**Kick-off: 7.9 kW servo motor, 165 frame**

Builders of robots and packaging machines need a low-inertia brushless AC servo motor for axes that start and stop all day. We expect to sell 3,000 a year. Shorter motors of the same frame will follow and should share tooling. It is a mid-priced product: long life comes before lowest cost.

**Performance**
- 34 Nm at stall, 81 Nm peak, 7.9 kW at 3,800 rpm, from a 460 V drive.
- Rotor inertia at most 0.0035 kg m²; cogging below 1% of stall torque.
- Shaft load of 1,040 N radial at mid-extension with 310 N axial, for 20,000 h at 3,000 rpm. Occasional axial pull of 660 N.

**Interfaces**
- Flange IEC FF165: 130 j6 pilot, four M10 bolts on a 165 mm circle, tightened from behind.
- Shaft 32 k6 x 80 mm, 10 x 8 mm key, M12 end thread.
- M40 power and M23 17-pin signal connectors on top, each turning through 180 degrees.
- The drive reads single-turn position, 1,024 sine/cosine cycles with RS-485, and a winding over-temperature contact.

**Space and surroundings**
- With the connectors facing forward: at most 365 mm behind the mounting face, 155 mm above the shaft axis, and between guards 165 mm apart, centred on the shaft.
- At most 28 kg, with a lifting point.
- Still air at 40 °C; storage down to -30 °C. IP50, with room for a shaft seal to be added for wet machines.
- The position sensor must be replaceable without disturbing the bearings.

**Our shop**
We are a motor maker. Our coil winder's needle is 3 mm wide, and our assembly ovens stop at 150 °C.

The designer's answer:

**A long, thin rotor inside a fixed bolt circle**

Full speed is 398 rad/s, so 7.9 kW means 19.9 Nm there. The hard pair of targets is 34 Nm continuous with 0.0035 kg m² of inertia. Torque goes with rotor diameter squared times length, inertia with the fourth power times length. For a given torque, a thinner rotor therefore has less inertia.

I take a rotor 65.8 mm across in a 67 mm bore, with 203 mm of iron. Stall torque then asks for a shear stress in the gap of 34 / (2π x 0.0335² x 0.203) = 24 kPa, and the peak for 57 kPa. That is hard work for a motor in still air, but reasonable with neodymium magnets.

An 80 mm rotor would need only 137 mm of length, but its inertia would rise to about 0.0043 kg m². With the same slot depth its housing would also come within about 5 mm of the mounting bolts' axes, leaving no room for an M10 head. The thin rotor wins twice.

The inertia adds up as follows: hubs and shaft core 0.0015, magnets 0.00095, balance rings and the rest of the shaft about 0.0004, so between 0.0028 and 0.0029 kg m².

**Twelve teeth, eight poles**

A winding spread over many slots would have to span a whole pole at each end, about 37 mm at mid-slot. A coil on a single tooth spans 10.5 mm of iron. I choose twelve slots with one coil a tooth, which keeps the coil heads short and suits the needle winder. The slot mouths are 3.6 mm wide, and the coil layers are stepped so that a lane of that width stays open for the 3 mm needle.

Each coil has 63 turns of 1.12 mm copper wire, and four coils lie in parallel in each phase. I expect 1.5 Nm per ampere, so stall takes about 22.6 A. That is 5.65 A a coil, or 5.7 A/mm². The estimate for full speed is 355 V between lines, which leaves the drive room to control current.

The field alternates at 253 Hz at full speed, so the core is 580 laminations of 0.35 mm M270-35A. They are stamped and bonded by their varnish. Glass-filled PPS end insulators, slot liners of aramid-faced PET film and PPS separators keep wire from iron and phase from phase.

This slot and pole count cogs 24 times a turn, every 15 degrees. I split the rotor into four magnet rings, each set on by 3.75 degrees, so that their cogging torques cancel. Skewing the stator would also work, but it would twist the slots that the needle must enter.

**Keeping the magnets on**

Each ring is a sintered steel hub with sixteen short arc magnets, 4 mm thick, glued on. At 3,800 rpm the magnets pull outward with 7,500 x 0.004 x 0.0306 x 398² = 0.15 MPa. A glass band 0.3 mm thick, wound at 300 MPa, presses them inward with 300 x 0.3 / 32.75 = 2.7 MPa. It carries no eddy currents, as a steel sleeve would, and leaves a running gap of 0.6 mm.

The hubs are shrunk on the shaft without keys. At 36 MPa of contact pressure and 0.1 friction, one hub holds about 450 Nm, against its share of 20 Nm. Brass rings at both ends are drilled for balance.

**Shaft and bearings**

The radial load acts 61.5 mm in front of the front bearing's centre, and the bearings are 256 mm apart. The front one therefore carries 1,040 x 317.5 / 256 = 1,290 N. With axial load and preload the equivalent load is about 1.55 kN. For a 6207 rated at 27 kN, (27 / 1.55)³ million turns at 3,000 rpm is 29,000 h. The rear needs only a 6205.

The front bearing is locked between a shoulder in the flange and a screwed retainer. The rear one slides, because shaft and housing grow differently; a wave washer preloads the pair with about 125 N. A 660 N pull passes from the shaft's collar through the front bearing straight into the flange.

Bearing seats bored directly in aluminium would open when hot. Steel bushes shrunk in with 0.12 mm at the front and 0.10 mm at the rear stay tight at 125 °C.

The shaft is 42CrMo4, turned and ground. Taking its keyed section as 27 mm round, peak torque and radial load together give about 41 MPa before any notch factor. The 35 mm journal begins at the mounting face and serves as the track for a later seal, whose 52 mm seat is already bored.

**One profile, cut to length**

A cast housing would need a new die for each motor length. An extruded 6063-T6 profile is simply sawn, and the end pieces stay the same. Its ribs carry threads at both ends, so short screws do the work of tie rods, which would differ with every length. At peak torque each of the eight M5 flange screws has to hold 81 / 0.0771 / 8 = 131 N by friction. The corners are cut back, leaving almost 12 mm round each mounting bolt's axis.

The flange and rear end bell are gravity die-cast in A356. The range shares both, which pays for their dies. The cover is pressure die-cast in A380.

The stator is shrunk in with 0.25 mm. At 150 °C the housing bore grows by 0.4 mm, enough to drop over the tightest stack, and about 0.09 mm of the fit remains at 125 °C. A dowel in a notch sets the angle and backs up the fit.

**Everything electrical at the rear**

Both connectors sit on the end bell, so the profile needs no openings for them. They are bought swivelling receptacles, each with its own harness. A moulded ring behind the coils carries two sockets, which reach through the bell's web. The plugs go down through the connector pad and push in, so the bell comes off without cutting a lead. Phase leads are 4 mm² and pass round the encoder; earth bolts to the bell. Three 145 °C switches in series, one a phase, lie on the coil heads.

The encoder sits on a taper in the shaft end. Its spring plate allows 0.75 mm of axial travel each way and stops its body from turning.

**Order of assembly**

The stator is wound and impregnated, then the hot housing goes over it. The rotor gets its magnets, band, balance, retainer and bearings, then joins the flange. The retainer screws are driven from behind, alongside the rotor. Rotor and flange enter the stator together on a guide, because the magnets pull sideways. The bell, encoder, connectors and cover follow. To change an encoder, one removes the cover, the plug and three screws, then stores the new angle offset.

**Check against the brief**

- Stall, peak and full-speed torque: to be tested.
- Inertia: met, about 0.0029 kg m².
- Cogging: 0.34 Nm allowed; to be tested.
- Bearing life: 29,000 h by fatigue, against 20,000. Grease life near 120 °C may be shorter, and must be worked out with the bearing maker before release. The 660 N pull goes directly into the flange shoulder: met, 785 N with preload against 7.6 kN, half the 6207's static rating.
- Flange, shaft, connectors and signals: met in size, but the pilot's j6 and the shaft end's k6 must still go into the tolerances, and the lifting eyes stand in line with the two upper mounting bolts. The front eye must be unscrewed before its bolt goes in, and the rear one too if a straight driver comes from behind.
- Length behind the face: met, 328 mm over the cover screws against 365. The power connector turned backward adds about 46 mm.
- Height above the axis: met, 136.5 mm against 155. Width: met; the lifting eyes reach furthest, 73 mm from the axis against 82.5.
- Mass: 25.4 kg expected, to be weighed. Lifting point: met, with two M8 eyes that are always used together. From one alone, to one side near the front, the motor would hang tilted, and its centre of gravity, about 120 mm to the side of the eye and only 65 mm below, would pull some 60° off the shank; eye bolts allow 45°. The second eye stands on the other side near the rear, with the centre of gravity about midway between the two. Sling legs of 200 mm or more then pull within about 38° of each shank.
- IP50: to be tested; the seal seat is there.
- Air at 40 °C: to be tested. Storage at -30 °C: to be tested once the dowel's hole has been moved. The reasons are below.
- Encoder replacement: met.
- Winder and ovens: met for the needle, with its 3.6 mm lane, and for the housing. The tightest hub fit, 0.058 mm, takes nearly all of the 0.06 mm that 150 °C gives, so the shaft must be chilled too.
- Shared tooling for shorter motors: met for the profile and the dies of flange, bell and cover.
- Cost: not costed.

Heat is the main weak spot. I estimate 410 W of loss and a case near 122 °C in 40 °C air, with the mounting plate taking part of the heat, so it carries hot-surface labels. The encoder is rated to only 125 °C, and its own heat comes on top. Its temperature has to be calculated for the buyer's mounting plate; if it is too high, the profile needs fins, for which the guards leave 12 mm a side. Plain PET film is normally limited to about 130 °C, below the switches' trip point of 145 °C, so the slot liners are of aramid-faced film of thermal class 155, 10 °C above that point. It costs more, and the grade must pass a heat-ageing test before release.

Cold storage is the other. At -30 °C the stator fit puts about 135 MPa in the housing wall, and near 160 MPa at the tight end of the tolerances, close to the alloy's minimum yield. The dowel's hole, in a wall only 5.5 mm thick, roughly triples that at its edge, which yields. At the loose end the fit almost vanishes at 125 °C, which is where the dowel earns its place. For series production, stacks and housings must be paired by size, and the dowel's hole moved to a thicker wall and recalculated.

design.py (build123d, millimetres) builds the pieces and their assembly, and ends with product, the parts list, where each made piece names the folder of its shop programs. Its other words: bodies: what moves as one, the first standing still; joins: how the copies of a body hold; joints: a tree, each at 0 in the pose drawn; holds_by: the pair that keeps a setting, or hand, or load; stops: copies that meet at the end of a range; cables: drawn only; order: each copy with the way it comes from, and how far; show: about six seconds of the product at work; stands: false if it is held, hung or bolted down; mounted: what a wall, door or bench holds; part_of: the larger machine; in_place: wound, tied or threaded where it sits; yearly: how many are made in a year; spec: the ratings, loads, sizes and flows of such a product; drives: what moves each axis; tools: tool points with their payload; tolerances: datums, sizes and fits that matter, by piece. Part 1 of 2:

FILE: design.py
"""Low-inertia brushless AC servo motor, 165 frame: 7.9 kW at 3,800 rpm, 34 Nm stall, 81 Nm peak.

Motor frame: z along the shaft, 0 at the mounting face, the body toward -z; y up; x toward the feedback connector.
"""
import functools
import math

from build123d import *


# ---- Mounting face: IEC 60072 FF165
FLANGE_SQUARE = 143.5
FLANGE_T = 14
BOLT_CIRCLE = 165
BOLT_HOLE = 12
PILOT_D, PILOT_H = 130, 3.1
AXIS_HEIGHT = FLANGE_SQUARE / 2
BOLT_XY = BOLT_CIRCLE / 2 * math.cos(math.radians(45))
POCKET_DEPTH = 9
FACE_RECESS, FLANGE_WEB = 7.5, 4.5
SEAL_SEAT_D, SEAL_SEAT_L, SEAL_BOSS_Z = 52, 7.3, -1  # for the optional shaft seal DIN 3760 35 x 52 x 7, behind the shaft's shoulder
SEAL_SEAT_Z = SEAL_BOSS_Z - SEAL_SEAT_L
LIP_BORE, LIP_Z = 36, -10.5
GATE_FLAT_W, GATE_FLAT_Y = 40, 0.4 - AXIS_HEIGHT  # on the underside, where the feeder is milled off

# ---- Housing
HOUSING_L = 268
HOUSING_HALF = 70.5
RIB_OUTER, RIB_INNER = 46.5, 35.3
CORNER_WALL = 53
GROOVE_X, GROOVE_Y = 65, 27.8
SIDE_FLAT = 16.3
RIB_SCREW = (64.7, 42)
FRONT_SEAT_D, STATOR_D, REAR_SEAT_D = 128.5, 130, 130.5
STATOR_PIN, BELL_PIN, PIN_GRIP, PIN_PLAY = (5, 8), (3, 16), 0.02, 0.2  # dowels ISO 2338 that clock the stator and the end bell
EYES, EYE_TURN = ((-63, -44), (63, -256)), 31  # x and z of each, just clear of the shrunk stack; their rings lie along the sling
EYE_OUTSIDE, EYE_INSIDE, EYE_COLLAR, EYE_HEIGHT, EYE_SHANK = 32, 20, 14, 19, 10

# ---- Spigots of both end pieces
SPIGOT_L, SPIGOT_BORE, SPIGOT_PLAY = 7, 120, 0.04
CORD = 2
SEAL_GROOVE_AT, SEAL_GROOVE_W, SEAL_GROOVE_DEPTH = 2, 2.7, 1.55
LEAD_IN = 0.5
STOCK, COVER_STOCK = 1, 0.5  # on the machined faces of flange and bell, and of the cover

# ---- Rear end bell and cover
BELL_L, BELL_PLATE = 41, 4.5
BELL_HALF_ROOT, BELL_HALF = 71.2, 69.7
OCTAGON_DIAGONAL, LOBE_HALF, LOBE_R = 68.5, 35.5, 6
PAD_Y = 74.3
COVER_SCREW = (63.6, 29.7)
COVER_T = 2
RING_OUTER, RING_BOTTOM, RING_DEPTH, PANEL_R = 62.5, 57, 3.5, 52
COVER_SEAT_D, COVER_SEAT_L, COVER_LIP_H = 128.8, 4.5, 3.5
COVER_SEAL_D, COVER_SEAL_DEPTH = 133.8, 1.5
BELL_WEB, BELL_BORE = 3.5, 30
WINDOW_PLAY = 2  # round each socket of the stator
POST_Z, ENCODER_POST_X, EARTH_POST = -16, 35, (-44, 22)

# ---- Stator: 12 slots, one coil a tooth
SLOTS = 12
LAMINATION_T, LAMINATIONS = 0.35, 580
STACK_L = LAMINATION_T * LAMINATIONS
STACK_MIDDLE = -150
STATOR_BORE = 67
STATOR_SHRINK = 0.25  # the housing goes on at 150 C; 0.09 of the fit is left at 125 C, and its wall bears 135 MPa at -30 C
NOTCH_W, NOTCH_FLOOR = STATOR_PIN[0] + PIN_PLAY, 62.3
TOOTH_HALF, TOOTH_ROOT, SLOT_BOTTOM = 5.25, 36.2, 57.7
SLOT_MOUTH, SHOE_TIP = 3.6, 34.7
PEG_CIRCLE, PEG_HOLE, PEG_D, PEG_L = 122.4, 3.1, 2.8, 3
LINER_T, LINER_BEND, LINER_LIP, LINER_CUFF = 0.25, 0.5, 2.3, 2.5  # lips and cuffs give 2.75 of creepage from wire to iron
LINER_L = STACK_L + 2 * LINER_CUFF
SEPARATOR_T, SEPARATOR_HEAD, SEPARATOR_OUT = 1.5, 37, 6  # its web, the back of its head, and how far it stands out of the stack
SEPARATOR_L = STACK_L + 2 * SEPARATOR_OUT
SADDLE_R, SADDLE_RISE, INSULATOR_WALL = 5.6, 1.5, 1.6
INNER_FENCE, OUTER_FENCE = (INSULATOR_WALL, 11.6, 11), (2, 20, 20)  # thickness, width, height
INSULATOR_D = 127
# Every layer stops short of the slot's middle: a lane as wide as the mouth stays open for the winder's needle, which is 3 wide
WIRE_D, WIRE_PITCH = 1.12, 1.2  # winding wire of IEC 60317: copper, and over the enamel
LAYER_TURNS, LAYER_PITCH = (17, 15, 14, 10, 7), 1.04
FIRST_TURN = SLOT_BOTTOM - 0.9
CROSSOVER_RISE, JUMP_RISE, COIL_TAIL = 0.75, 1, 25.7
SWITCH_L, SWITCH_W, SWITCH_T, SWITCH_CAP, SWITCH_R = 16, 7, 3.2, 0.5, 42.5
CARRIER_OUT, CARRIER_IN, CARRIER_T, TAIL_HOLE = 120, 94, 2, 2
SOCKET_R, SOCKET_H, SOCKET_PEG, PLUG_NOSE, PLUG_BODY = 43.5, 18.5, 3, 10, 6
WINDING_SOCKET, THERMAL_SOCKET = (207, 19, 8), (27, 10, 6)  # angle, width, thickness

# ---- Rotor: 8 poles, four magnet rings
POLES, RINGS, RING_L = 8, 4, 50.8
SKEW = 360 / math.lcm(SLOTS, POLES) / RINGS  # from ring to ring: the cogging torques of the four cancel
HUB_D, MAGNET_T, MAGNET_GAP, HUB_RIB_H = 57, 4, 3, 1.5
PIP_D, PIP_H, PIP_PLAY, PIP_DRAFT = 4, 1.2, 0.15, 10
MAGNET_ROWS, GLUE_LINE = 2, 0.1  # short magnets on a thick line of glue bear the heat cycles
MAGNET_PITCH = RING_L / MAGNET_ROWS
BAND_T = 0.3
BALANCE_D, BALANCE_T, BALANCE_SHRINK = 64, 6.5, 0.07  # half of the fit is left at 120 C
BALANCE_RECESS_D, BALANCE_RECESS = 54, 1.5
HUB_SHRINK = 0.04  # holds 450 Nm a hub at 100 MPa of hoop stress
ROTOR_TURN = -38

# ---- Shaft: IEC end 32 x 80, key of DIN 6885 section 10 x 8, 60 degree centre tapped M12; k6 is drawn at its nominal size
SHAFT_D, SHAFT_OUT = 32, 80
KEY_W, KEY_H, KEY_L, KEYWAY_DEPTH, KEY_GRIP = 10, 8, 59, 5, 0.02
KEYWAY_END = 5
JOURNAL_Z = 0  # the shoulder lies in the mounting face; the journal behind it is the shaft seal's track
END_THREAD, END_THREAD_L = 12, 28
CORE_D, COLLAR_D, NECK_D = 40, 45, 32
CLIP_GROOVE_D, CLIP_GROOVE_W, CLIP_T = 33, 1.6, 1.5  # DIN 471
RELIEF_W, RELIEF_DEPTH = 2, 0.3
TAPER_D, TAPER_L, TAPER_SLOPE = 12, 9, 1 / 3  # the encoder's 1:3 cone

# ---- Bearings (bore, outside, width)
FRONT_BEARING, REAR_BEARING = (35, 72, 17), (25, 52, 15)  # the front one lasts 29,000 h under the rated shaft load at 3,000 rpm
FRONT_BEARING_Z, REAR_BEARING_Z = -30, -285  # their rear faces
JOURNAL_GRIP, REAR_SLIDE = 0.01, 0.02
FRONT_BUSH_D, REAR_BUSH_D = 80, 60  # steel seats for the outer rings
FRONT_BUSH_SHRINK, REAR_BUSH_SHRINK = 0.12, 0.1  # their fits outlast 125 C
RETAINER_OUT, RETAINER_IN, RETAINER_T, RETAINER_CIRCLE = 105, 64, 3, 93
RETAINER_NIP = 0.2  # the outer ring stands proud of its boss, so that the retainer clamps it
WAVES, WAVE_T, WAVE_PRELOAD = 3, 0.5, 0.3

# ---- Encoder
ENCODER_D, ENCODER_L, SPRING_PLATE_T = 50, 23, 0.3
SPRING_RING_IN, SPRING_RING_OUT, SPRING_TAB_W = 54, 64, 9
ENCODER_SCREW_SEAT = 20

# ---- Connectors. Own frame: z up from the pad, x along the barrel
POWER = dict(at=(-15, -20.5), square=38, plate=5, seat=5, screws=32, screw=3, screw_l=10, collar_d=38, collar_h=13, bore=20, passage=24, spigot=29,
             axis=41, room=33, shell_end=46.5, thread=40, pitch=1.5, tip=72, insert=(34, 56), swing=-180, turn=-7)
FEEDBACK = dict(at=(20.3, -22), square=25, plate=5, seat=5, screws=19.8, screw=2.5, screw_l=10, collar_d=22, collar_h=11, bore=10, passage=14, spigot=17,
                axis=28, room=18, shell_end=21, thread=23, pitch=1, tip=40, insert=(17, 30), swing=180, turn=0)
POWER_PINS = [(-8.5, -2.5), (0, -9), (8.5, -2.5), (0, 3)]  # U, V, W, earth
SPARE_PINS = [(-10.5, 6), (-5, 11), (5, 11), (10.5, 6)]  # brake and reserve
SIGNAL_PINS = [(6.5, 360 / 11, 11), (3.4, 72, 5), (0, 0, 1)]  # rings of radius, step and count
SWIVEL_PLAY = 0.05
SLEEVE_END_ROOM = 0.5  # at each end of a friction sleeve, for the rubber to swell into
HOOD_SCREW_X, HOOD_SCREW_SEAT, HOOD_SEAM, HOOD_THREAD_L = -10.5, 10.9, 7, 6  # seat and seam above the barrel's axis

LABEL_L, LABEL_W, LABEL_T = 36, 20, 0.1
LABEL_Z = (-255, -263)

# ---- Stations along the motor
HOUSING_Z = -FLANGE_T
BELL_Z = HOUSING_Z - HOUSING_L
COVER_Z = BELL_Z - BELL_L
STACK_FRONT, STACK_REAR = STACK_MIDDLE + STACK_L / 2, STACK_MIDDLE - STACK_L / 2
MAGNETS_FRONT, MAGNETS_REAR = STACK_MIDDLE + RINGS * RING_L / 2, STACK_MIDDLE - RINGS * RING_L / 2
FRONT_SHOULDER_Z = FRONT_BEARING_Z + FRONT_BEARING[2]
REAR_SHOULDER_Z = REAR_BEARING_Z + REAR_BEARING[2]
FRONT_BOSS_Z = FRONT_BEARING_Z + RETAINER_NIP
STATOR_PIN_Z = STACK_REAR + 8
CARRIER_Z = STACK_REAR - OUTER_FENCE[2]
COLLAR_Z = MAGNETS_FRONT + BALANCE_T
NECK_Z = MAGNETS_REAR - BALANCE_T - 1
SHAFT_END_Z = REAR_BEARING_Z - 1
BELL_BOSS_H = REAR_SHOULDER_Z - BELL_Z
BELL_PIN_AT, BELL_PIN_DEPTH = (COVER_SCREW[1], -COVER_SCREW[0]), BELL_PIN[1] / 2 + 1.5
ENCODER_Z = BELL_Z + POST_Z

# ---- Tapped holes: thread, its depth, depth of the drill
COARSE = {2.5: 0.45, 3: 0.5, 4: 0.7, 5: 0.8, 8: 1.25, 12: 1.75}
FLANGE_TAP, BELL_TAP, EYE_TAP = (5, 13, 15), (4, 13, 15), (8, 12, 14)
RETAINER_TAP, COVER_TAP, EARTH_TAP, POST_TAP = (4, 9, 10.5), (4, 9.5, 11), (4, 8.2, 9.4), (3, 7, 8)
PAD_TAP, SHAFT_TAP, ENCODER_TAP = (5.8, 6.6), (END_THREAD, END_THREAD_L, 34), (5, 22, 24)
CLEARANCE = {2.5: 2.9, 3: 3.4, 4: 4.5, 5: 5.5}
DRILL_POINT, REAM_STOCK = 140, 0.2

ON_FLOOR = (Align.CENTER, Align.CENTER, Align.MIN)
HANGING = (Align.CENTER, Align.CENTER, Align.MAX)


# ======================================================================== sketches and patterns
def polar(radius, degrees):
    return radius * math.cos(math.radians(degrees)), radius * math.sin(math.radians(degrees))


def eight(spot):
    """A spot and its images in the axes and diagonals, counter-clockwise."""
    a, b = spot
    return [(a, b), (b, a), (-b, a), (-a, b), (-a, -b), (-b, -a), (b, -a), (a, -b)]


def four(half):
    return [(half, half), (-half, half), (-half, -half), (half, -half)]


def all_round(quarter):
    """The corners of the first quadrant, mirrored into a whole outline."""
    upper = quarter + [(-x, y, r) for x, y, r in quarter[::-1]]
    return upper + [(x, -y, r) for x, y, r in upper[::-1]]


def profile(corners, plane=Plane.XY):
    """A face through corners (x, y) or (x, y, radius)."""
    points, runs = [Vector(c[0], c[1]) for c in corners], []
    for k, here in enumerate(points):
        radius = corners[k][2] if len(corners[k]) > 2 else 0
        back, on = (points[k - 1] - here).normalized(), (points[(k + 1) % len(points)] - here).normalized()
        half = math.radians(back.get_angle(on)) / 2
        reach, sag = radius / math.tan(half), radius / math.sin(half) - radius
        runs.append([here + back * reach, here + (back + on).normalized() * sag, here + on * reach] if radius else [here])
    edges = []
    for run, following in zip(runs, runs[1:] + runs[:1]):
        edges += [Edge.make_three_point_arc(*run)] if len(run) > 1 else []
        edges.append(Edge.make_line(run[-1], following[0]))
    return plane * Face(Wire(edges))


def section(corners):
    """A half section (radius, z) to revolve about z."""
    return profile(corners, Plane.XZ)


def point_of(diameter):
    return diameter / 2 / math.tan(math.radians(DRILL_POINT / 2))


@functools.cache
def tapped(thread, depth, full):
    """A blind tapped hole that runs down from z = 0."""
    core = round((thread - COARSE[thread]) * 20) / 20
    corners = [(0, 0), (thread / 2, 0), (thread / 2, -depth), (core / 2, -depth), (core / 2, -full), (0, -full - point_of(core))]
    return Solid.revolve(section(corners), 360, Axis.Z)


@functools.cache
def drilled(diameter, depth):
    """A blind hole that runs down from z = 0."""
    return Solid.revolve(section([(0, 0), (diameter / 2, 0), (diameter / 2, -depth), (0, -depth - point_of(diameter))]), 360, Axis.Z)


def from_behind(spots, z):
    """Places on a face that looks toward -z."""
    return [Location((x, y, z), (180, 0, 0)) for x, y in spots]


def on_top(x, y, z):
    """A place on a face that looks up, its x toward the shaft end."""
    return Location(Plane((x, y, z), x_dir=(0, 0, 1), z_dir=(0, 1, 0)))


def from_below(y, z):
    """A place on the motor's middle plane that looks down."""
    return Location((0, y, z), (90, 0, 0))


def at_socket(size, z=0):
    """The place of a socket of the stator; its x points outward."""
    return Rot(0, 0, size[0]) * Pos(SOCKET_R, 0, z)


def on_pad(size):
    return on_top(size["at"][0], PAD_Y, size["at"][1])


def housing_corners(half=HOUSING_HALF, grow=0, grooved=True):
    groove = [(half, SIDE_FLAT, 3), (GROOVE_X, GROOVE_Y, 1.5), (half, RIB_INNER, 1)] if grooved else []
    rib, wall = RIB_OUTER + grow, CORNER_WALL + grow / 2
    return all_round(groove + [(half, rib, 2), (wall, rib, 4), (rib, wall, 4), (rib, HOUSING_HALF + grow, 2.5)])


def octagon_corners(half, grow=0, pad=None):
    """The octagon with a lobe at each cover screw; with pad, its top rises to that height."""
    lobe = LOBE_HALF + grow
    notch = (OCTAGON_DIAGONAL + grow) * math.sqrt(2) - lobe
    corners = all_round([(half, lobe, LOBE_R), (notch, lobe, LOBE_R), (lobe, notch, LOBE_R), (lobe, half, LOBE_R)])
    return [(x, pad, 1) if pad and y == half else (x, y, r) for x, y, r in corners]


def spigot_cut(face, way, seat):
    """What is turned off round a spigot that stands on the face at z = face and points way along z."""
    r, root = (seat - SPIGOT_PLAY) / 2, seat / 2 - SEAL_GROOVE_DEPTH
    far = SEAL_GROOVE_AT + SEAL_GROOVE_W
    corners = [(105, 0), (r, 0), (r, SEAL_GROOVE_AT), (root, SEAL_GROOVE_AT), (root, far), (r, far), (r, SPIGOT_L - LEAD_IN),
               (r - LEAD_IN, SPIGOT_L), (SPIGOT_BORE / 2 - 2, SPIGOT_L), (SPIGOT_BORE / 2 - 2, SPIGOT_L + 2), (105, SPIGOT_L + 2)]
    return section([(x, face + way * z) for x, z in corners])


# ======================================================================== front flange
RETAINER_SPOTS = [polar(RETAINER_CIRCLE / 2, 45 + 90 * k) for k in range(4)]
FLANGE_PARTING = -FLANGE_T - STOCK


def screw_pocket():
    """The pocket of one flange screw, open to the edge."""
    x, y = RIB_SCREW
    return [(75, 19), (66.5, y - 5.5, 1.5), (x - 5.3, y - 5, 4.5), (x - 5.3, y + 5.5, 4.5), (70, y + 6.2, 2), (75, y + 10)]


@functools.cache
def flange_casting():
    """Gravity die casting, with its middle still shut."""
    top, web, shoulder = PILOT_H + STOCK, -FACE_RECESS - FLANGE_WEB, FRONT_BEARING[1] / 2 - 3.5
    seat, spigot, boss_end = FRONT_BUSH_D / 2, FRONT_SEAT_D / 2 + STOCK, FRONT_BOSS_Z - STOCK
    seal, inner, spigot_end = SEAL_SEAT_D / 2, SPIGOT_BORE / 2, FLANGE_PARTING - SPIGOT_L
    with BuildPart() as casting:
        with BuildSketch(Plane.XY.offset(FLANGE_PARTING)):
            RectangleRounded(FLANGE_SQUARE, FLANGE_SQUARE, AXIS_HEIGHT - BOLT_XY)
        extrude(amount=FLANGE_T + 2 * STOCK, taper=1.3)
        Cylinder(inner + 2, 60, mode=Mode.SUBTRACT)
        # Hub: seal boss, recessed face, pilot, spigot and bearing boss
        revolve(section([
            (0, SEAL_SEAT_Z + STOCK), (seal - STOCK - 0.4, SEAL_SEAT_Z + STOCK, 1.5), (seal - STOCK, SEAL_BOSS_Z + STOCK), (seal + 4.5, SEAL_BOSS_Z + STOCK, 0.8),
            (seal + 5, -FACE_RECESS, 2), (inner - 0.5, -FACE_RECESS, 2), (inner, top), (PILOT_D / 2 + STOCK, top),
            (PILOT_D / 2 + STOCK + 0.2, STOCK, 1.5), (PILOT_D / 2 + 4, STOCK), (spigot + 3, FLANGE_PARTING), (spigot + 0.3, FLANGE_PARTING, 1.5),
            (spigot, spigot_end), (inner, spigot_end), (inner - 0.8, web, 2), (seat + 5.4, web, 2), (seat + 4.5, boss_end), (seat - STOCK, boss_end),
            (seat - STOCK - 0.8, FRONT_SHOULDER_Z - STOCK, 1.5), (shoulder, FRONT_SHOULDER_Z - STOCK), (shoulder - 0.3, LIP_Z, 2), (0, LIP_Z)]), Axis.Z)
        with BuildSketch(Plane.XY.offset(web + 1)):  # ribs
            with PolarLocations((seat + inner + 4) / 2, 8):
                Rectangle(inner - seat - 1, 3.6)
        extrude(amount=-7, taper=3)
        with Locations([(x, y, boss_end) for x, y in RETAINER_SPOTS]):  # bosses of the retainer's screws
            Cone(4.5, 5.3, web + 1 - boss_end, align=ON_FLOOR)
        pocket = screw_pocket()
        for corners in (pocket, [(c[1], c[0], *c[2:]) for c in pocket[::-1]]):
            with BuildSketch(Plane.XY.offset(-POCKET_DEPTH)):
                with PolarLocations(0, 4):
                    add(profile(corners))
            extrude(amount=POCKET_DEPTH + STOCK + 0.5, dir=(0, 0, 1), taper=-3.2, mode=Mode.SUBTRACT)
        with Locations([(x, y, FLANGE_PARTING) for x, y in four(BOLT_XY)]):  # cored bolt holes
            Cone(BOLT_HOLE / 2 - STOCK - 0.7, BOLT_HOLE / 2 - STOCK, FLANGE_T + 2 * STOCK, align=ON_FLOOR, mode=Mode.SUBTRACT)
    return casting.part


def make_front_flange():
    pilot, seal, seat, lip = PILOT_D / 2, SEAL_SEAT_D / 2, FRONT_BUSH_D / 2, LIP_BORE / 2
    with BuildPart() as flange:
        add(flange_casting())
        revolve(section([  # mounting face, pilot, seal seat, shaft passage and the seat of the bearing's bush
            (105, 0), (pilot, 0), (pilot, PILOT_H - LEAD_IN), (pilot - LEAD_IN, PILOT_H), (seal + 8, PILOT_H), (seal + 8, SEAL_BOSS_Z),
            (seal + LEAD_IN, SEAL_BOSS_Z), (seal, SEAL_BOSS_Z - LEAD_IN), (seal, SEAL_SEAT_Z), (lip, SEAL_SEAT_Z), (lip, FRONT_SHOULDER_Z), (seat, FRONT_SHOULDER_Z),
            (seat, FRONT_BOSS_Z + LEAD_IN), (seat + LEAD_IN, FRONT_BOSS_Z), (55, FRONT_BOSS_Z), (55, -35), (0, -35),
            (0, 6), (105, 6)]), Axis.Z, mode=Mode.SUBTRACT)
        revolve(spigot_cut(-FLANGE_T, -1, FRONT_SEAT_D), Axis.Z, mode=Mode.SUBTRACT)
        with Locations(from_below(GATE_FLAT_Y, 0)):
            Box(GATE_FLAT_W, 40, 2, align=ON_FLOOR, mode=Mode.SUBTRACT)
        with Locations(four(BOLT_XY)):
            Cylinder(BOLT_HOLE / 2, 40, mode=Mode.SUBTRACT)
        with Locations(eight(RIB_SCREW)):
            Cylinder(CLEARANCE[5] / 2, 40, mode=Mode.SUBTRACT)
        with Locations(from_behind(RETAINER_SPOTS, FRONT_BOSS_Z)):
            add(tapped(*RETAINER_TAP), mode=Mode.SUBTRACT)
    return flange.part


# ======================================================================== housing (z = 0 at its front face)
def housing_bore():
    """Radius and z from the rear: spigot seat, stator seat, the stator's shoulder, spigot seat."""
    rear, stator, front = REAR_SEAT_D / 2, STATOR_D / 2, FRONT_SEAT_D / 2
    start, shoulder = STACK_REAR - HOUSING_Z, STACK_FRONT - HOUSING_Z
    return [(rear + LEAD_IN, -HOUSING_L), (rear, 1.5 - HOUSING_L), (rear, start - 2), (stator, start - 1), (stator, shoulder),
            (front, shoulder), (front, -1.5), (front + LEAD_IN, 0)]


def make_housing():
    with BuildPart() as housing:
        extrude(profile(housing_corners()), amount=HOUSING_L, dir=(0, 0, -1))
        revolve(section([(0, -HOUSING_L), *housing_bore(), (0, 0)]), Axis.Z, mode=Mode.SUBTRACT)
        with Locations(eight(RIB_SCREW)):
            add(tapped(*FLANGE_TAP), mode=Mode.SUBTRACT)
        with Locations(from_behind(eight(RIB_SCREW), -HOUSING_L)):
            add(tapped(*BELL_TAP), mode=Mode.SUBTRACT)
        with Locations([on_top(x, RIB_OUTER, z - HOUSING_Z) for x, z in EYES]):
            add(tapped(*EYE_TAP), mode=Mode.SUBTRACT)
        with Locations(from_below(-HOUSING_HALF, STATOR_PIN_Z - HOUSING_Z)):  # reamed for the stator's dowel
            Cylinder((STATOR_PIN[0] - PIN_GRIP) / 2, STATOR_PIN[1], align=HANGING, mode=Mode.SUBTRACT)
        with Locations(from_behind([BELL_PIN_AT], -HOUSING_L)):  # reamed for the end bell's dowel
            add(drilled(BELL_PIN[0] - PIN_GRIP, BELL_PIN_DEPTH), mode=Mode.SUBTRACT)
            add(drilled(BELL_PIN[0] - REAM_STOCK, BELL_PIN_DEPTH + 1), mode=Mode.SUBTRACT)
    return housing.part


# ======================================================================== rear end bell (z = 0 at its joint face)
ENCODER_POSTS = [(ENCODER_POST_X, 0), (-ENCODER_POST_X, 0)]


@functools.cache
def bell_casting():
    """Gravity die casting, parted behind its plate, with its middle still shut."""
    front, parting, end = Plane.XY.offset(STOCK), Plane.XY.offset(-BELL_PLATE), Plane.XY.offset(-BELL_L - STOCK)
    web, room, seat = -BELL_PLATE - BELL_WEB, COVER_SEAT_D / 2 - STOCK, REAR_BUSH_D / 2
    spigot, inner, boss_top = REAR_SEAT_D / 2 + STOCK, SPIGOT_BORE / 2 + 1, BELL_BOSS_H + STOCK
    pad_end, pad_root, lean = PAD_Y + STOCK, PAD_Y + STOCK + 0.6, 0.6
    with BuildPart() as casting:
        loft([profile(housing_corners(grooved=False), front), profile(housing_corners(BELL_HALF_ROOT, 0.3, False), parting)], ruled=True)
        loft([profile(octagon_corners(BELL_HALF_ROOT, lean, pad_root), parting), profile(octagon_corners(BELL_HALF, 0, pad_end), end)], ruled=True)
        loft([profile([(-w, 66), (w, 66), (w, h, 1), (-w, h, 1)], plane)
              for w, h, plane in ((LOBE_HALF + 0.3, pad_end, front), (LOBE_HALF + lean, pad_root, parting))], ruled=True)
        # The housing's side grooves ramp up through the plate and run out along the octagon
        notches = [([(74, 9), (74, 40), (GROOVE_X, GROOVE_Y)], front), ([(74, 4), (74, 41), (70.3, 23.5)], parting),
                   ([(73.4, 4), (73.4, 41), (69.7, 23.5)], end)]
        for sx, sy in four(1):
            loft([profile([(sx * x, sy * y) for x, y in notch], plane) for notch, plane in notches], ruled=True, mode=Mode.SUBTRACT)
        # Encoder room, spigot and bearing boss
        revolve(section([(0, web), (room - 1, web, 2), (room, -BELL_L - STOCK), (0, -BELL_L - STOCK)]), Axis.Z, mode=Mode.SUBTRACT)
        revolve(section([(0, 0), (spigot + 0.3, 0), (spigot + 0.3, STOCK), (spigot, SPIGOT_L + STOCK), (0, SPIGOT_L + STOCK)]), Axis.Z)
        Cylinder(seat + 6, boss_top, align=ON_FLOOR)
        revolve(section([(seat + 4.4, boss_top), (seat + 5.2, -BELL_PLATE, 2), (inner - 0.7, -BELL_PLATE, 2), (inner, SPIGOT_L + STOCK),
                         (inner, boss_top)]), Axis.Z, mode=Mode.SUBTRACT)
        revolve(section([(0, boss_top), (seat - STOCK, boss_top), (seat - STOCK - 0.7, STOCK - BELL_PLATE, 1.5), (0, STOCK - BELL_PLATE)]), Axis.Z, mode=Mode.SUBTRACT)
        with BuildSketch(Plane.XY.offset(-BELL_PLATE - 1)):  # ribs
            with PolarLocations((seat + inner + 4) / 2, 6, start_angle=THERMAL_SOCKET[0] + 30):
                Rectangle(inner - seat - 1, 3.4)
        extrude(amount=4.5, taper=4)
        with Locations([(x, y, POST_Z - STOCK) for x, y in ENCODER_POSTS + [EARTH_POST]]):
            Cone(4, 4.5, web + 1 - POST_Z + STOCK, align=ON_FLOOR)
        with BuildSketch(parting):  # windows for the stator's sockets
            for size in (WINDING_SOCKET, THERMAL_SOCKET):
                with Locations(at_socket(size)):
                    RectangleRounded(size[2] + 2 * WINDOW_PLAY, size[1] + 2 * WINDOW_PLAY, WINDOW_PLAY + 0.5)
        extrude(amount=-BELL_WEB - 0.2, taper=-6, mode=Mode.SUBTRACT)
    return casting.part


def make_end_bell():
    seat, bore, mouth, seal = REAR_BUSH_D / 2, BELL_BORE / 2, COVER_SEAT_D / 2, COVER_SEAL_D / 2
    with BuildPart() as bell:
        add(bell_casting())
        revolve(spigot_cut(0, 1, REAR_SEAT_D), Axis.Z, mode=Mode.SUBTRACT)
        revolve(section([  # seat of the bearing's bush, shaft passage, tops of the posts, seats of the cover and its O-ring
            (0, 20), (45, 20), (45, BELL_BOSS_H), (seat + LEAD_IN, BELL_BOSS_H), (seat, BELL_BOSS_H - LEAD_IN), (seat, -BELL_PLATE),
            (bore, -BELL_PLATE), (bore, POST_Z), (56, POST_Z), (56, COVER_SEAT_L - BELL_L), (mouth, COVER_SEAT_L - BELL_L),
            (mouth, COVER_SEAL_DEPTH - BELL_L), (seal, COVER_SEAL_DEPTH - BELL_L), (seal, -BELL_L), (105, -BELL_L),
            (105, -BELL_L - 2), (0, -BELL_L - 2)]), Axis.Z, mode=Mode.SUBTRACT)
        with Locations(on_top(0, PAD_Y, -BELL_L / 2)):
            Box(60, 90, 4, align=ON_FLOOR, mode=Mode.SUBTRACT)
        for size in (POWER, FEEDBACK):
            with Locations(on_pad(size)):
                Cylinder(size["passage"] / 2, 20, align=HANGING, mode=Mode.SUBTRACT)  # the harness's plugs pass here
                with Locations(four(size["screws"] / 2)):
                    add(tapped(size["screw"], *PAD_TAP), mode=Mode.SUBTRACT)
        with Locations(eight(RIB_SCREW)):
            Cylinder(CLEARANCE[4] / 2, 12, mode=Mode.SUBTRACT)
        with Locations(BELL_PIN_AT):
            add(drilled(BELL_PIN[0] + PIN_PLAY, BELL_PIN_DEPTH), mode=Mode.SUBTRACT)
        for spots, z, tap in ((eight(COVER_SCREW), -BELL_L, COVER_TAP), (ENCODER_POSTS, POST_Z, POST_TAP), ([EARTH_POST], POST_Z, EARTH_TAP)):
            with Locations(from_behind(spots, z)):
                add(tapped(*tap), mode=Mode.SUBTRACT)
    return bell.part


# ======================================================================== rear cover (z = 0 at its sealing face)
COVER_LIP_R = COVER_SEAT_D / 2 - 0.1


@functools.cache
def cover_casting():
    """Pressure die casting. The ring groove shows inside as the lip that centres the cover."""
    outside, bottom = -COVER_T, RING_DEPTH - COVER_T
    with BuildPart() as casting:
        loft([profile(octagon_corners(BELL_HALF), Plane.XY.offset(COVER_STOCK)),
              profile(octagon_corners(BELL_HALF - 0.2, -0.2), Plane.XY.offset(outside))], ruled=True)
        Cylinder(COVER_LIP_R, 10, mode=Mode.SUBTRACT)
        revolve(section([
            (0, outside), (PANEL_R + 1, outside, 11), (RING_BOTTOM + 0.5, bottom + 0.8, 1.5), (RING_OUTER, outside, 0.5),
            (COVER_LIP_R + 0.6, outside), (COVER_LIP_R + 0.6, COVER_STOCK), (COVER_LIP_R + 0.3, COVER_LIP_H, 0.3),
            (RING_BOTTOM - 1.5, COVER_LIP_H, 2), (PANEL_R - 1.5, 0, 8), (0, 0)]), Axis.Z)
    return casting.part


def make_rear_cover():
    with BuildPart() as cover:
        add(cover_casting())
        revolve(section([(85, 0), (COVER_LIP_R, 0), (COVER_LIP_R, COVER_LIP_H - LEAD_IN), (COVER_LIP_R - 1, COVER_LIP_H + LEAD_IN),
                         (85, COVER_LIP_H + LEAD_IN)]), Axis.Z, mode=Mode.SUBTRACT)
        with Locations(eight(COVER_SCREW)):
            Cylinder(CLEARANCE[4] / 2, 10, mode=Mode.SUBTRACT)
    return cover.part


# ======================================================================== stator
HALF_SLOT = 180 / SLOTS
PEG_SPOTS = [(PEG_CIRCLE / 2, 0), (-PEG_CIRCLE / 2, 0)]
NOTCH = [(side * NOTCH_W / 2, -depth, 0.3) for side, depth in ((1, NOTCH_FLOOR), (-1, NOTCH_FLOOR), (-1, STATOR_D / 2 + 0.6), (1, STATOR_D / 2 + 0.6))]


def beside_tooth(u, v):
    """A point u along a tooth and v beside it, in the frame whose x runs up the middle of the next slot."""
    c, s = polar(1, HALF_SLOT)
    return u * c + v * s, v * c - u * s


def slot_corners(grow=0):
    radius = LINER_BEND + LINER_T
    side = [(STATOR_BORE / 2 - 1, -SLOT_MOUTH / 2, 0), (SHOE_TIP - grow, -SLOT_MOUTH / 2, 0), (*beside_tooth(TOOTH_ROOT - grow, TOOTH_HALF - grow), radius),
            (*beside_tooth(SLOT_BOTTOM + grow, TOOTH_HALF - grow), radius)]
    return side + [((SLOT_BOTTOM + grow) / polar(1, HALF_SLOT)[0], 0, radius)] + [(x, -y, r) for x, y, r in side[::-1]]


def make_lamination():
    with BuildPart() as lamination:
        with BuildSketch():
            Circle((STATOR_D + STATOR_SHRINK) / 2)
            Circle(STATOR_BORE / 2, mode=Mode.SUBTRACT)
            with PolarLocations(0, SLOTS, start_angle=HALF_SLOT):
                add(profile(slot_corners()), mode=Mode.SUBTRACT)
            with Locations(PEG_SPOTS):  # for the stacking pins and the insulators' pegs
                Circle(PEG_HOLE / 2, mode=Mode.SUBTRACT)
            add(profile(NOTCH), mode=Mode.SUBTRACT)  # behind a tooth; it runs along the housing's dowel as the stack goes in
        extrude(amount=LAMINATION_T)
    return lamination.part


def liner_line():
    """The outer face of a slot liner, corner by corner from lip to lip."""
    corners = [Vector(x, y) for x, y, _ in slot_corners()[1:-1]]
    lips = [root + (tip - root).normalized() * (LINER_LIP + 0.5) for tip, root in (corners[:2], corners[:-3:-1])]
    return [lips[0], *corners[1:-1], lips[1]]


def make_slot_liner():
    line = liner_line()
    normals = [Vector(0, 0, 1).cross(b - a).normalized() for a, b in zip(line, line[1:])]
    inner = [p + (m + n) * (LINER_T / (1 + m.dot(n))) for p, m, n in zip(line, normals[:1] + normals, normals + normals[-1:])]
    bent = [0, *[1] * (len(line) - 2), 0]
    corners = [(p.X, p.Y, b * (LINER_BEND + LINER_T)) for p, b in zip(line, bent)] + [(p.X, p.Y, b * LINER_BEND) for p, b in zip(inner[::-1], bent)]
    with BuildPart() as liner:
        extrude(profile(corners), amount=LINER_L, dir=(0, 0, 1))
    return liner.part


def separator_corners():
    """A tee. Its head wedges on the liner's lips and shuts the slot; its web stands between the two coils, which are of different phases."""
    tip, root = liner_line()[:2]
    along = (root - tip).normalized()
    nose, ear = (p + Vector(0, 0, 1).cross(along) * LINER_T for p in (tip, root - along * 0.9))
    end = (SLOT_BOTTOM - 2 * LINER_T) / polar(1, HALF_SLOT)[0]
    side = [(nose.X, nose.Y, 0), (ear.X, ear.Y, 0.3), (SEPARATOR_HEAD, ear.Y, 0.3), (SEPARATOR_HEAD, -SEPARATOR_T / 2, 0.5), (end, -SEPARATOR_T / 2, 0.5)]
    return side + [(x, -y, r) for x, y, r in side[::-1]]


def make_phase_separator():
    with BuildPart() as separator:
        extrude(profile(separator_corners()), amount=SEPARATOR_L, dir=(0, 0, 1))
    return separator.part


def make_end_insulator():
    """Lies on an end of the stack: a hollow saddle and two fences for each coil."""
    inner, outer = TOOTH_ROOT + 0.2, SLOT_BOTTOM - 0.1
    with BuildPart(mode=Mode.PRIVATE) as tooth:
        with BuildSketch(Plane.YZ.offset(inner - 0.5)):
            with Locations((0, SADDLE_RISE)):
                Circle(SADDLE_R)
            Rectangle(20, 10, align=(Align.CENTER, Align.MAX), mode=Mode.SUBTRACT)
            Rectangle(2 * SADDLE_R, SADDLE_RISE, align=(Align.CENTER, Align.MIN))
        extrude(amount=outer - inner + 1)
        for x, (thickness, width, height) in ((inner - INNER_FENCE[0] / 2, INNER_FENCE), (outer + OUTER_FENCE[0] / 2, OUTER_FENCE)):
            with BuildSketch():
                with Locations((x, 0)):
                    RectangleRounded(thickness, width, 0.5)
            extrude(amount=height, taper=1)
    with BuildPart() as insulator:
        with BuildSketch():
            Circle(INSULATOR_D / 2)
            RegularPolygon(outer + 0.4, SLOTS, major_radius=False, rotation=HALF_SLOT, mode=Mode.SUBTRACT)
            with Locations((0, -NOTCH_FLOOR)):  # passes the stator's dowel
                RectangleRounded(NOTCH_W + 2, 4, 1, align=(Align.CENTER, Align.MAX), mode=Mode.SUBTRACT)
        extrude(amount=INSULATOR_WALL)
        with PolarLocations(0, SLOTS):
            add(tooth.part)
        with PolarLocations(0, SLOTS):
            add(saddle_hollow(), mode=Mode.SUBTRACT)
            add(cuff_room(), mode=Mode.SUBTRACT)
        with Locations(PEG_SPOTS):
            Cone(PEG_D / 2 - 0.1, PEG_D / 2, PEG_L, align=HANGING)
    return insulator.part


@functools.cache
def saddle_hollow():
    half, high = SADDLE_R - INSULATOR_WALL, SADDLE_R + SADDLE_RISE - INSULATOR_WALL
    start, end = TOOTH_ROOT + 0.5, SLOT_BOTTOM - 0.4
    with BuildPart() as hollow:
        extrude(profile([(-half - 0.1, 0), (half + 0.1, 0), (half - 0.2, high, half - 0.3), (0.2 - half, high, half - 0.3)], Plane.YZ.offset(start)),
                amount=end - start, dir=(1, 0, 0))
        extrude(profile([(start, 0), (end, 0), (end - 0.3, high + 1), (start + 0.3, high + 1)], Plane.XZ), amount=SADDLE_R, both=True, mode=Mode.INTERSECT)
    return hollow.part


@functools.cache
def cuff_room():
    """The rebate that takes a liner's cuff."""
    with BuildPart() as room:
        extrude(Rot(0, 0, HALF_SLOT) * profile(slot_corners(0.15)), amount=LINER_CUFF + 0.3, dir=(0, 0, 1))
    return room.part


def coil_turns():
    """Where each turn lies: along the tooth, beside it, and its layer. Layers run inward and outward in turn, each in the grooves of the last, and leave the start free."""
    turns = []
    for layer, count in enumerate(LAYER_TURNS):
        outermost = FIRST_TURN - WIRE_PITCH * ((layer > 0) + layer % 2 / 2)
        row = [(outermost - WIRE_PITCH * k, SADDLE_R + WIRE_D / 2 + layer * LAYER_PITCH, layer) for k in range(count)]
        turns += row[::-1] if layer % 2 else row
    return turns


def coil_path():
    """Ends of the wire's straights; half turns join them. z = 0 is the stack's middle; the turns cross over at its rear."""
    turns, front, tail_z = coil_turns(), STACK_L / 2 + SADDLE_RISE, -STACK_L / 2 - COIL_TAIL
    points = [Vector(turns[0][0], -turns[0][1], tail_z)]
    for (u, v, layer), following in zip(turns, turns[1:] + [None]):
        points += [Vector(u, -v, front), Vector(u, v, front)]
        if following:
            rear = -front - CROSSOVER_RISE * (layer + following[2]) - JUMP_RISE * (abs(following[0] - u) > 2 * WIRE_PITCH)
            points += [Vector(u, v, rear), Vector(following[0], -following[1], rear)]
    return points + [Vector(*turns[-1][:2], tail_z)]


def make_coil():
    """63 turns of inverter-duty enamelled wire, class 200, needle-wound on the tooth."""
    points = coil_path()
    with BuildPart() as coil:
        with BuildLine() as path:
            for k, (a, b) in enumerate(zip(points, points[1:])):
                if k % 2:
                    TangentArc(a, b, tangent=a - points[k - 1])
                else:
                    Line(a, b)
        with BuildSketch(Plane(points[0])):
            Circle(WIRE_D / 2)
        sweep(path=path.wire())
    return coil.part


def make_thermal_switch():
    with BuildPart() as switch:
        with BuildSketch(Plane.XZ):
            RectangleRounded(SWITCH_W, SWITCH_T, 0.6)
        extrude(amount=SWITCH_L / 2, both=True)
    return switch.part


def make_switch_sleeve():
    """Double insulation between the winding and the feedback circuit; it laps the sleeves of the leads."""
    with BuildPart() as sleeve:
        with BuildSketch(Plane.XZ):
            RectangleRounded(SWITCH_W + 2 * SWITCH_CAP, SWITCH_T + 2 * SWITCH_CAP, 0.6 + SWITCH_CAP)
            RectangleRounded(SWITCH_W, SWITCH_T, 0.6, mode=Mode.SUBTRACT)
        extrude(amount=SWITCH_L / 2 + 3, both=True)
    return sleeve.part


def socket_pegs(size):
    return [(0, side * (size[1] / 2 - SOCKET_PEG / 2 - 0.5)) for side in (-1, 1)]


def make_connection_ring():
    """Lies on the rear insulator's outer fences (z = 0). It keeps the jumpers off the coil heads, carries both sockets, and holds each thermal switch on its coil with a tab."""
    with BuildPart() as ring:
        with BuildSketch():
            Circle(CARRIER_OUT / 2)
            Circle(CARRIER_IN / 2, mode=Mode.SUBTRACT)
            for size in (WINDING_SOCKET, THERMAL_SOCKET):
                with Locations(at_socket(size)):
                    with Locations((-size[2] / 2, 0)):
                        RectangleRounded(size[2] + 5, size[1] + 4, 2, align=(Align.MIN, Align.CENTER))
                    with Locations(socket_pegs(size)):
                        Circle((SOCKET_PEG + 0.1) / 2, mode=Mode.SUBTRACT)
            with Locations([Rot(0, 0, angle) * Pos(SWITCH_R - SWITCH_W / 2, 0) for angle in SWITCH_ANGLES]):
                RectangleRounded(SWITCH_W + 4, SWITCH_L - 4, 2, align=(Align.MIN, Align.CENTER))
            with PolarLocations(0, SLOTS):
                with Locations([(p.X, p.Y) for p in (coil_path()[0], coil_path()[-1])]):
                    Circle(TAIL_HOLE / 2, mode=Mode.SUBTRACT)
        extrude(amount=-CARRIER_T)
        with BuildSketch():  # four lugs between the fences centre and clock it
            with PolarLocations(CARRIER_OUT / 2 - 1.4, 4, start_angle=HALF_SLOT):
                RectangleRounded(INSULATOR_WALL, 10.4, 0.5)
        extrude(amount=4, taper=2)
    return ring.part


def plug_nose(size, less=0):
    """A rib to one side keys it."""
    with BuildSketch() as nose:
        Rectangle(size[2] - 3 - less, size[1] - 2.4 - less)
        with Locations((size[2] / 2 - 1.5, size[1] / 5)):
            Rectangle(1.2 - less, 1.5 - less)
    return nose.sketch


def stator_socket(size):
    """Stands on the connection ring (z = 0) and reaches through the end bell's web."""
    with BuildPart() as socket:
        with BuildSketch():
            RectangleRounded(size[2], size[1], 1)
        extrude(amount=-SOCKET_H)
        chamfer(socket.faces().sort_by(Axis.Z)[0].edges(), 0.4)
        extrude(Pos(0, 0, -SOCKET_H) * plug_nose(size, PLUG_GRIP), amount=PLUG_NOSE + 0.5, dir=(0, 0, 1), mode=Mode.SUBTRACT)
        with Locations(socket_pegs(size)):
            Cylinder(SOCKET_PEG / 2, CARRIER_T, align=ON_FLOOR)
    return socket.part


def stator_plug(size):
    """z = 0 at its socket's mouth."""
    with BuildPart() as plug:
        with BuildSketch():
            RectangleRounded(size[2], size[1], 1)
        extrude(amount=-PLUG_BODY)
        extrude(plug_nose(size), amount=PLUG_NOSE, dir=(0, 0, 1))
    return plug.part


def make_winding_socket():
    return stator_socket(WINDING_SOCKET)


def make_thermal_socket():
    return stator_socket(THERMAL_SOCKET)


def make_winding_plug():
    return stator_plug(WINDING_SOCKET)


def make_thermal_plug():
    return stator_plug(THERMAL_SOCKET)


# ======================================================================== rotor
def shaft_profile():
    """Radius and z from the shaft end to the rear. Each ground seat ends in a relief."""
    end, front, core, rear = SHAFT_D / 2, (FRONT_BEARING[0] + JOURNAL_GRIP) / 2, CORE_D / 2, (REAR_BEARING[0] + JOURNAL_GRIP) / 2
    clip, collar, neck = CLIP_GROOVE_D / 2, COLLAR_D / 2, NECK_D / 2

    def relief(radius, z):
        return [(radius, z + RELIEF_W), (radius - RELIEF_DEPTH, z + RELIEF_W), (radius - RELIEF_DEPTH, z), (radius, z)]

    return [(end - 1, SHAFT_OUT), (end, SHAFT_OUT - 1), *relief(end, JOURNAL_Z)[:3], (front - LEAD_IN, JOURNAL_Z), (front, JOURNAL_Z - LEAD_IN),
            (front, FRONT_SHOULDER_Z + CLIP_GROOVE_W), (clip, FRONT_SHOULDER_Z + CLIP_GROOVE_W), (clip, FRONT_SHOULDER_Z), (front, FRONT_SHOULDER_Z),
            *relief(front, FRONT_BEARING_Z)[:3], (collar - LEAD_IN, FRONT_BEARING_Z), (collar, FRONT_BEARING_Z - LEAD_IN),
            (collar, COLLAR_Z + LEAD_IN), (collar - LEAD_IN, COLLAR_Z), *relief(core, COLLAR_Z - RELIEF_W)[1:],
            (core, NECK_Z + 1), (core - 1, NECK_Z), (neck, NECK_Z), (neck, REAR_SHOULDER_Z + LEAD_IN), (neck - LEAD_IN, REAR_SHOULDER_Z),
            *relief(rear, REAR_SHOULDER_Z - RELIEF_W)[1:], (rear, SHAFT_END_Z + 1), (rear - 1, SHAFT_END_Z)]


CENTRE_D = 16  # mouth of the 60 degree centre in the shaft end
SOCKET_CENTRE_D = TAPER_D + 1
KEYWAY_FLOOR, KEYWAY_OUT = SHAFT_D / 2 - KEYWAY_DEPTH, SHAFT_OUT + KEY_W  # it runs out at the shaft end


def make_shaft():
    with BuildPart() as shaft:
        revolve(section([(0, SHAFT_OUT), *shaft_profile(), (0, SHAFT_END_Z)]), Axis.Z)
        with Locations((0, 0, SHAFT_OUT)):
            add(tapped(*SHAFT_TAP), mode=Mode.SUBTRACT)
            Cone(0, CENTRE_D / 2, CENTRE_D / 2 * math.sqrt(3), align=HANGING, mode=Mode.SUBTRACT)
        with Locations(from_behind([(0, 0)], SHAFT_END_Z)):
            add(tapped(*ENCODER_TAP), mode=Mode.SUBTRACT)
            Cone((TAPER_D - TAPER_SLOPE * TAPER_L) / 2, TAPER_D / 2, TAPER_L, align=HANGING, mode=Mode.SUBTRACT)
            Cone(0, SOCKET_CENTRE_D / 2, SOCKET_CENTRE_D / 2 * math.sqrt(3), align=HANGING, mode=Mode.SUBTRACT)
        with BuildSketch(Plane(on_top(0, KEYWAY_FLOOR, (KEYWAY_OUT + KEYWAY_END) / 2))):
            SlotOverall(KEYWAY_OUT - KEYWAY_END, KEY_W - KEY_GRIP)
        extrude(amount=KEY_H, mode=Mode.SUBTRACT)
    return shaft.part


KEY_EDGE = 0.4


def make_key():
    with BuildPart() as key:
        with BuildSketch():
            RectangleRounded(KEY_W, KEY_H, KEY_EDGE)
        extrude(amount=KEY_L / 2, both=True)
    return key.part


def hub_outline(bore):
    """Low ribs space the magnets."""
    with BuildSketch() as outline:
        Circle(HUB_D / 2)
        with PolarLocations(HUB_D / 2, POLES, start_angle=180 / POLES):
            RectangleRounded(2 * HUB_RIB_H, MAGNET_GAP - 0.3, 0.5)
        Circle(bore / 2, mode=Mode.SUBTRACT)
    return outline.sketch


def hub_blank(bore):
    """As pressed. Two opposed pips behind enter the dimples of the next hub, and set it on by the skew angle."""
    radius, dimple, depth, slope = (HUB_D + CORE_D) / 4, (PIP_D + PIP_PLAY) / 2, PIP_H + 0.3, math.tan(math.radians(PIP_DRAFT))
    with BuildPart() as blank:
        extrude(hub_outline(bore), amount=RING_L)
        with PolarLocations(radius, 2):
            Cone(PIP_D / 2 - PIP_H * slope, PIP_D / 2, PIP_H, align=HANGING)
        with Locations((0, 0, RING_L)):
            with PolarLocations(radius, 2, start_angle=-SKEW):
                Cone(dimple - depth * slope, dimple, depth, align=HANGING, mode=Mode.SUBTRACT)
    return blank.part


def chamfered_bore(diameter, length):
    r = diameter / 2
    return section([(0, 0), (r + LEAD_IN, 0), (r, LEAD_IN), (r, length - LEAD_IN), (r + LEAD_IN, length), (0, length)])


def make_rotor_hub():
    with BuildPart() as hub:
        add(hub_blank(CORE_D - 1))
        revolve(chamfered_bore(CORE_D - HUB_SHRINK, RING_L), Axis.Z, mode=Mode.SUBTRACT)
    return hub.part


MAGNET_R = HUB_D / 2 + GLUE_LINE + MAGNET_T


def make_magnet():
    with BuildPart() as magnet:
        with BuildSketch(Plane.XY.offset(0.1)):
            Circle(MAGNET_R)
            Circle(HUB_D / 2 + GLUE_LINE, mode=Mode.SUBTRACT)
            apex = MAGNET_GAP / 2 / math.sin(math.pi / POLES)
            x, y = polar(HUB_D, 180 / POLES)
            Polygon((apex, 0), (apex + x, -y), (apex + x, y), align=None, mode=Mode.INTERSECT)
        extrude(amount=MAGNET_PITCH - 0.2)
    return magnet.part


def make_magnet_band():
    """Glass tape, wound over all magnets at 300 MPa and cured. It presses them on at 2.7 MPa, and more when warm; full speed lifts them with 0.15."""
    with BuildPart() as band:
        with BuildSketch():
            Circle(MAGNET_R + BAND_T)
            Circle(MAGNET_R, mode=Mode.SUBTRACT)
        extrude(amount=RINGS * RING_L)
    return band.part


def make_balance_ring():
    """Drilled as each rotor needs it, with a half key in the shaft end: five holes of 7 take out 200 g mm. The recess faces the hubs and clears their pips."""
    with BuildPart() as ring:
        Cylinder(BALANCE_D / 2, BALANCE_T, align=ON_FLOOR)
        chamfer(ring.edges().filter_by(GeomType.CIRCLE), LEAD_IN)
        revolve(chamfered_bore(CORE_D - BALANCE_SHRINK, BALANCE_T - BALANCE_RECESS), Axis.Z, mode=Mode.SUBTRACT)
        with Locations((0, 0, BALANCE_T)):
            Cylinder(BALANCE_RECESS_D / 2, BALANCE_RECESS, align=HANGING, mode=Mode.SUBTRACT)
    return ring.part

# ======================================================================== bearings and what holds them
# Bore, outside and length of the bushes. Each is shrunk in with retaining compound; its bore is honed to size once it is in
FRONT_BUSH = (FRONT_BEARING[1], FRONT_BUSH_D + FRONT_BUSH_SHRINK, FRONT_BEARING[2] - RETAINER_NIP)
REAR_BUSH = (REAR_BEARING[1] + REAR_SLIDE, REAR_BUSH_D + REAR_BUSH_SHRINK, BELL_BOSS_H + BELL_PLATE)


def bearing_bush(bore, outside, length):
    with BuildPart() as bush:
        Cylinder(outside / 2, length, align=ON_FLOOR)
        chamfer(bush.edges().filter_by(GeomType.CIRCLE), LEAD_IN)
        revolve(chamfered_bore(bore, length), Axis.Z, mode=Mode.SUBTRACT)
    return bush.part


def make_front_bush():
    return bearing_bush(*FRONT_BUSH)


def make_rear_bush():
    return bearing_bush(*REAR_BUSH)


def make_bearing_retainer():
    with BuildPart() as retainer:
        with BuildSketch():
            Circle(RETAINER_OUT / 2)
            Circle(RETAINER_IN / 2, mode=Mode.SUBTRACT)
            with Locations(RETAINER_SPOTS):
                Circle(CLEARANCE[4] / 2, mode=Mode.SUBTRACT)
        extrude(amount=RETAINER_T)
    return retainer.part


def raceway(size):
    """Radii of the ball circle, a ball, the inner ring's land and the outer ring's."""
    bore, outside, _ = size
    middle, ball = (bore + outside) / 4, 0.15 * (outside - bore)
    return middle, ball, middle - 0.6 * ball, middle + 0.6 * ball


def make_inner_ring(size):
    middle, ball, land, _ = raceway(size)
    with BuildPart() as ring:
        revolve(section([(size[0] / 2, 0, 1), (land, 0), (land, size[2]), (size[0] / 2, size[2], 1)]), Axis.Z)
        with Locations((0, 0, size[2] / 2)):
            Torus(middle, ball + 0.03, mode=Mode.SUBTRACT)
    return ring.part


def make_outer_ring(size):
    """With both seals, and the row of balls as one ring"""
    middle, ball, lip, land = raceway(size)
    outside, width = size[1] / 2, size[2]
    with BuildPart() as ring:
        revolve(section([(land, 0), (outside, 0, 1), (outside, width, 1), (land, width), (land, width - 0.4), (lip + 0.04, width - 0.4),
                         (lip + 0.04, width - 1.6), (land, width - 1.6), (land, 1.6), (lip + 0.04, 1.6), (lip + 0.04, 0.4), (land, 0.4)]), Axis.Z)
        with Locations((0, 0, width / 2)):
            Torus(middle, ball)
    return ring.part


def make_circlip():
    with BuildPart() as clip:
        with BuildSketch():
            with Locations((0, -0.8)):
                Circle(CLIP_GROOVE_D / 2 + 3.1)
            with Locations((0, CLIP_GROOVE_D / 2 + 2.2)):
                RectangleRounded(13, 6.4, 2)
            Circle(CLIP_GROOVE_D / 2, mode=Mode.SUBTRACT)
            Rectangle(2.5, 30, align=(Align.CENTER, Align.MIN), mode=Mode.SUBTRACT)
            with Locations([(x, CLIP_GROOVE_D / 2 + 2.6) for x in (-3.8, 3.8)]):
                Circle(1.25, mode=Mode.SUBTRACT)
        extrude(amount=CLIP_T)
    return clip.part


def make_wave_washer():
    """It presses the rear bearing's outer ring toward the flange."""
    # Free, it stands 4 high; it is drawn near its working height of 1.5
    swing = (REAR_BEARING_Z - BELL_Z + BELL_PLATE + WAVE_PRELOAD - WAVE_T) / 2
    rims = [Edge.make_spline([(*polar(r, a), swing * (1 - math.cos(math.radians(WAVES * a)))) for a in range(0, 360, 15)], periodic=True)
            for r in (REAR_BEARING[1] / 2 - 5, REAR_BEARING[1] / 2 - 0.5)]
    with BuildPart() as washer:
        add(Solid.extrude(Face.make_surface_from_curves(*rims), (0, 0, WAVE_T)))
    return washer.part


# ======================================================================== encoder (z = 0 on the posts)
ENCODER_JOURNAL, ENCODER_NOSE = 6.5, 6
CONE_Z = SHAFT_END_Z - ENCODER_Z
BOARD_Z, BOARD_T = -14.5, 1.6
PLUG_W, PLUG_H, PLUG_L, PLUG_GRIP = 11.6, 3.4, 9, 0.02
PLUG_Y, PLUG_Z = 15, BOARD_Z - 2.5


def make_encoder_body():
    """Bearing nose, cup, and the spring plate that keeps it from turning."""
    # The plate is a stainless ring with two ears on the posts and, across them, two tabs on the cup: it gives along the shaft
    r, hub = ENCODER_D / 2, ENCODER_JOURNAL + 0.04
    with BuildPart() as body:
        revolve(section([(hub, ENCODER_NOSE), (15, ENCODER_NOSE, 1), (15, -SPRING_PLATE_T), (r, -SPRING_PLATE_T, 1), (r, BOARD_Z + BOARD_T),
                         (r - 3, BOARD_Z + BOARD_T), (r - 3, -4), (hub, -4)]), Axis.Z)
        with BuildSketch():
            SlotOverall(2 * ENCODER_POST_X + SPRING_TAB_W, SPRING_TAB_W)
            Circle(SPRING_RING_OUT / 2)
            Circle(SPRING_RING_IN / 2, mode=Mode.SUBTRACT)
            Rectangle(SPRING_TAB_W, (SPRING_RING_IN + SPRING_RING_OUT) / 2)
            Circle(18)
            Circle(10, mode=Mode.SUBTRACT)
            with Locations(ENCODER_POSTS):
                Circle(CLEARANCE[3] / 2, mode=Mode.SUBTRACT)
        extrude(amount=-SPRING_PLATE_T)
        with Locations((0, 16, -4)):  # lamp in front of the code disc
            Cylinder(3, 4, align=HANGING)
    return body.part


def make_encoder_shaft():
    """Hollow cone shaft with the code disc."""
    cone, seat, depth = TAPER_D / 2, CONE_Z - ENCODER_SCREW_SEAT, TAPER_L - 1
    with BuildPart() as shaft:
        revolve(section([
            (CLEARANCE[5] / 2, CONE_Z + depth), (cone - TAPER_SLOPE * depth / 2, CONE_Z + depth), (cone, CONE_Z), (cone, CONE_Z - 2),
            (8, CONE_Z - 2), (8, ENCODER_NOSE + 0.05), (ENCODER_JOURNAL, ENCODER_NOSE + 0.05), (ENCODER_JOURNAL, -4.05), (9, -4.05), (9, -9),
            (20, -9), (20, -10), (4.6, -10), (4.6, seat), (CLEARANCE[5] / 2, seat)]), Axis.Z)
    return shaft.part


def make_encoder_board():
    """Photo array in front; processor, memory, amplifiers, RS-485 driver and the keyed socket behind."""
    with BuildPart() as board:
        with BuildSketch(Plane.XY.offset(BOARD_Z)):
            Circle(ENCODER_D / 2 - 1.5)
            Circle(5.5, mode=Mode.SUBTRACT)
        extrude(amount=BOARD_T)
        with Locations((0, 16, BOARD_Z + BOARD_T)):
            Box(7, 7, 2, align=ON_FLOOR)
        for x, y, length, width, height in ((0, -14, 9, 9, 1.5), (-14, -5, 5, 6, 1.7), (14, -5, 5, 6, 1.7), (-14, 5, 4, 5, 1.7), (14, 5, 4.3, 7.3, 2.8), (0, 16, 13, 6, 5)):
            with Locations((x, y, BOARD_Z)):
                Box(length, width, height, align=HANGING)
        with Locations((0, PLUG_Y, PLUG_Z)):
            add(make_encoder_plug(PLUG_GRIP), mode=Mode.SUBTRACT)
    return board.part


def make_encoder_plug(less=0):
    """Eight poles; a rib to one side keys it."""
    with BuildPart() as plug:
        with BuildSketch(Plane.XZ):
            Rectangle(PLUG_W - less, PLUG_H - less)
            with Locations((PLUG_W / 4, -PLUG_H / 2)):
                Rectangle(1.5 - less, 1 - less)
        extrude(amount=-PLUG_L)
    return plug.part


def make_encoder_cap():
    r, rim = ENCODER_D / 2, BOARD_Z + BOARD_T
    with BuildPart() as cap:
        revolve(section([(r, rim), (r, -ENCODER_L, 2), (5.5, -ENCODER_L), (5.5, 1.2 - ENCODER_L), (r - 1.5, 1.2 - ENCODER_L, 1), (r - 1.5, rim)]), Axis.Z)
        with Locations((0, ENCODER_D / 2 - 4, BOARD_Z)):  # opening for the plug
            Box(15, 18, 12, align=HANGING, mode=Mode.SUBTRACT)
    return cap.part


# ======================================================================== connectors
FLARE_H, LEDGE_H, STOP_ANGLE = 2, 4, 12


def swivel_radii(size):
    """Bore, stem, flare, stop lug and spigot of a swivel."""
    bore = size["bore"] / 2
    return bore, bore + 1.2, bore + 2, bore + 3.2, size["spigot"] / 2


def sector(radius, start, end):
    return profile([(0, 0), *[polar(2 * radius, start + (end - start) * k / 4) for k in range(5)]]) & Face(Wire.make_circle(radius))


def base_seal_r(size):
    return swivel_radii(size)[3] + 1
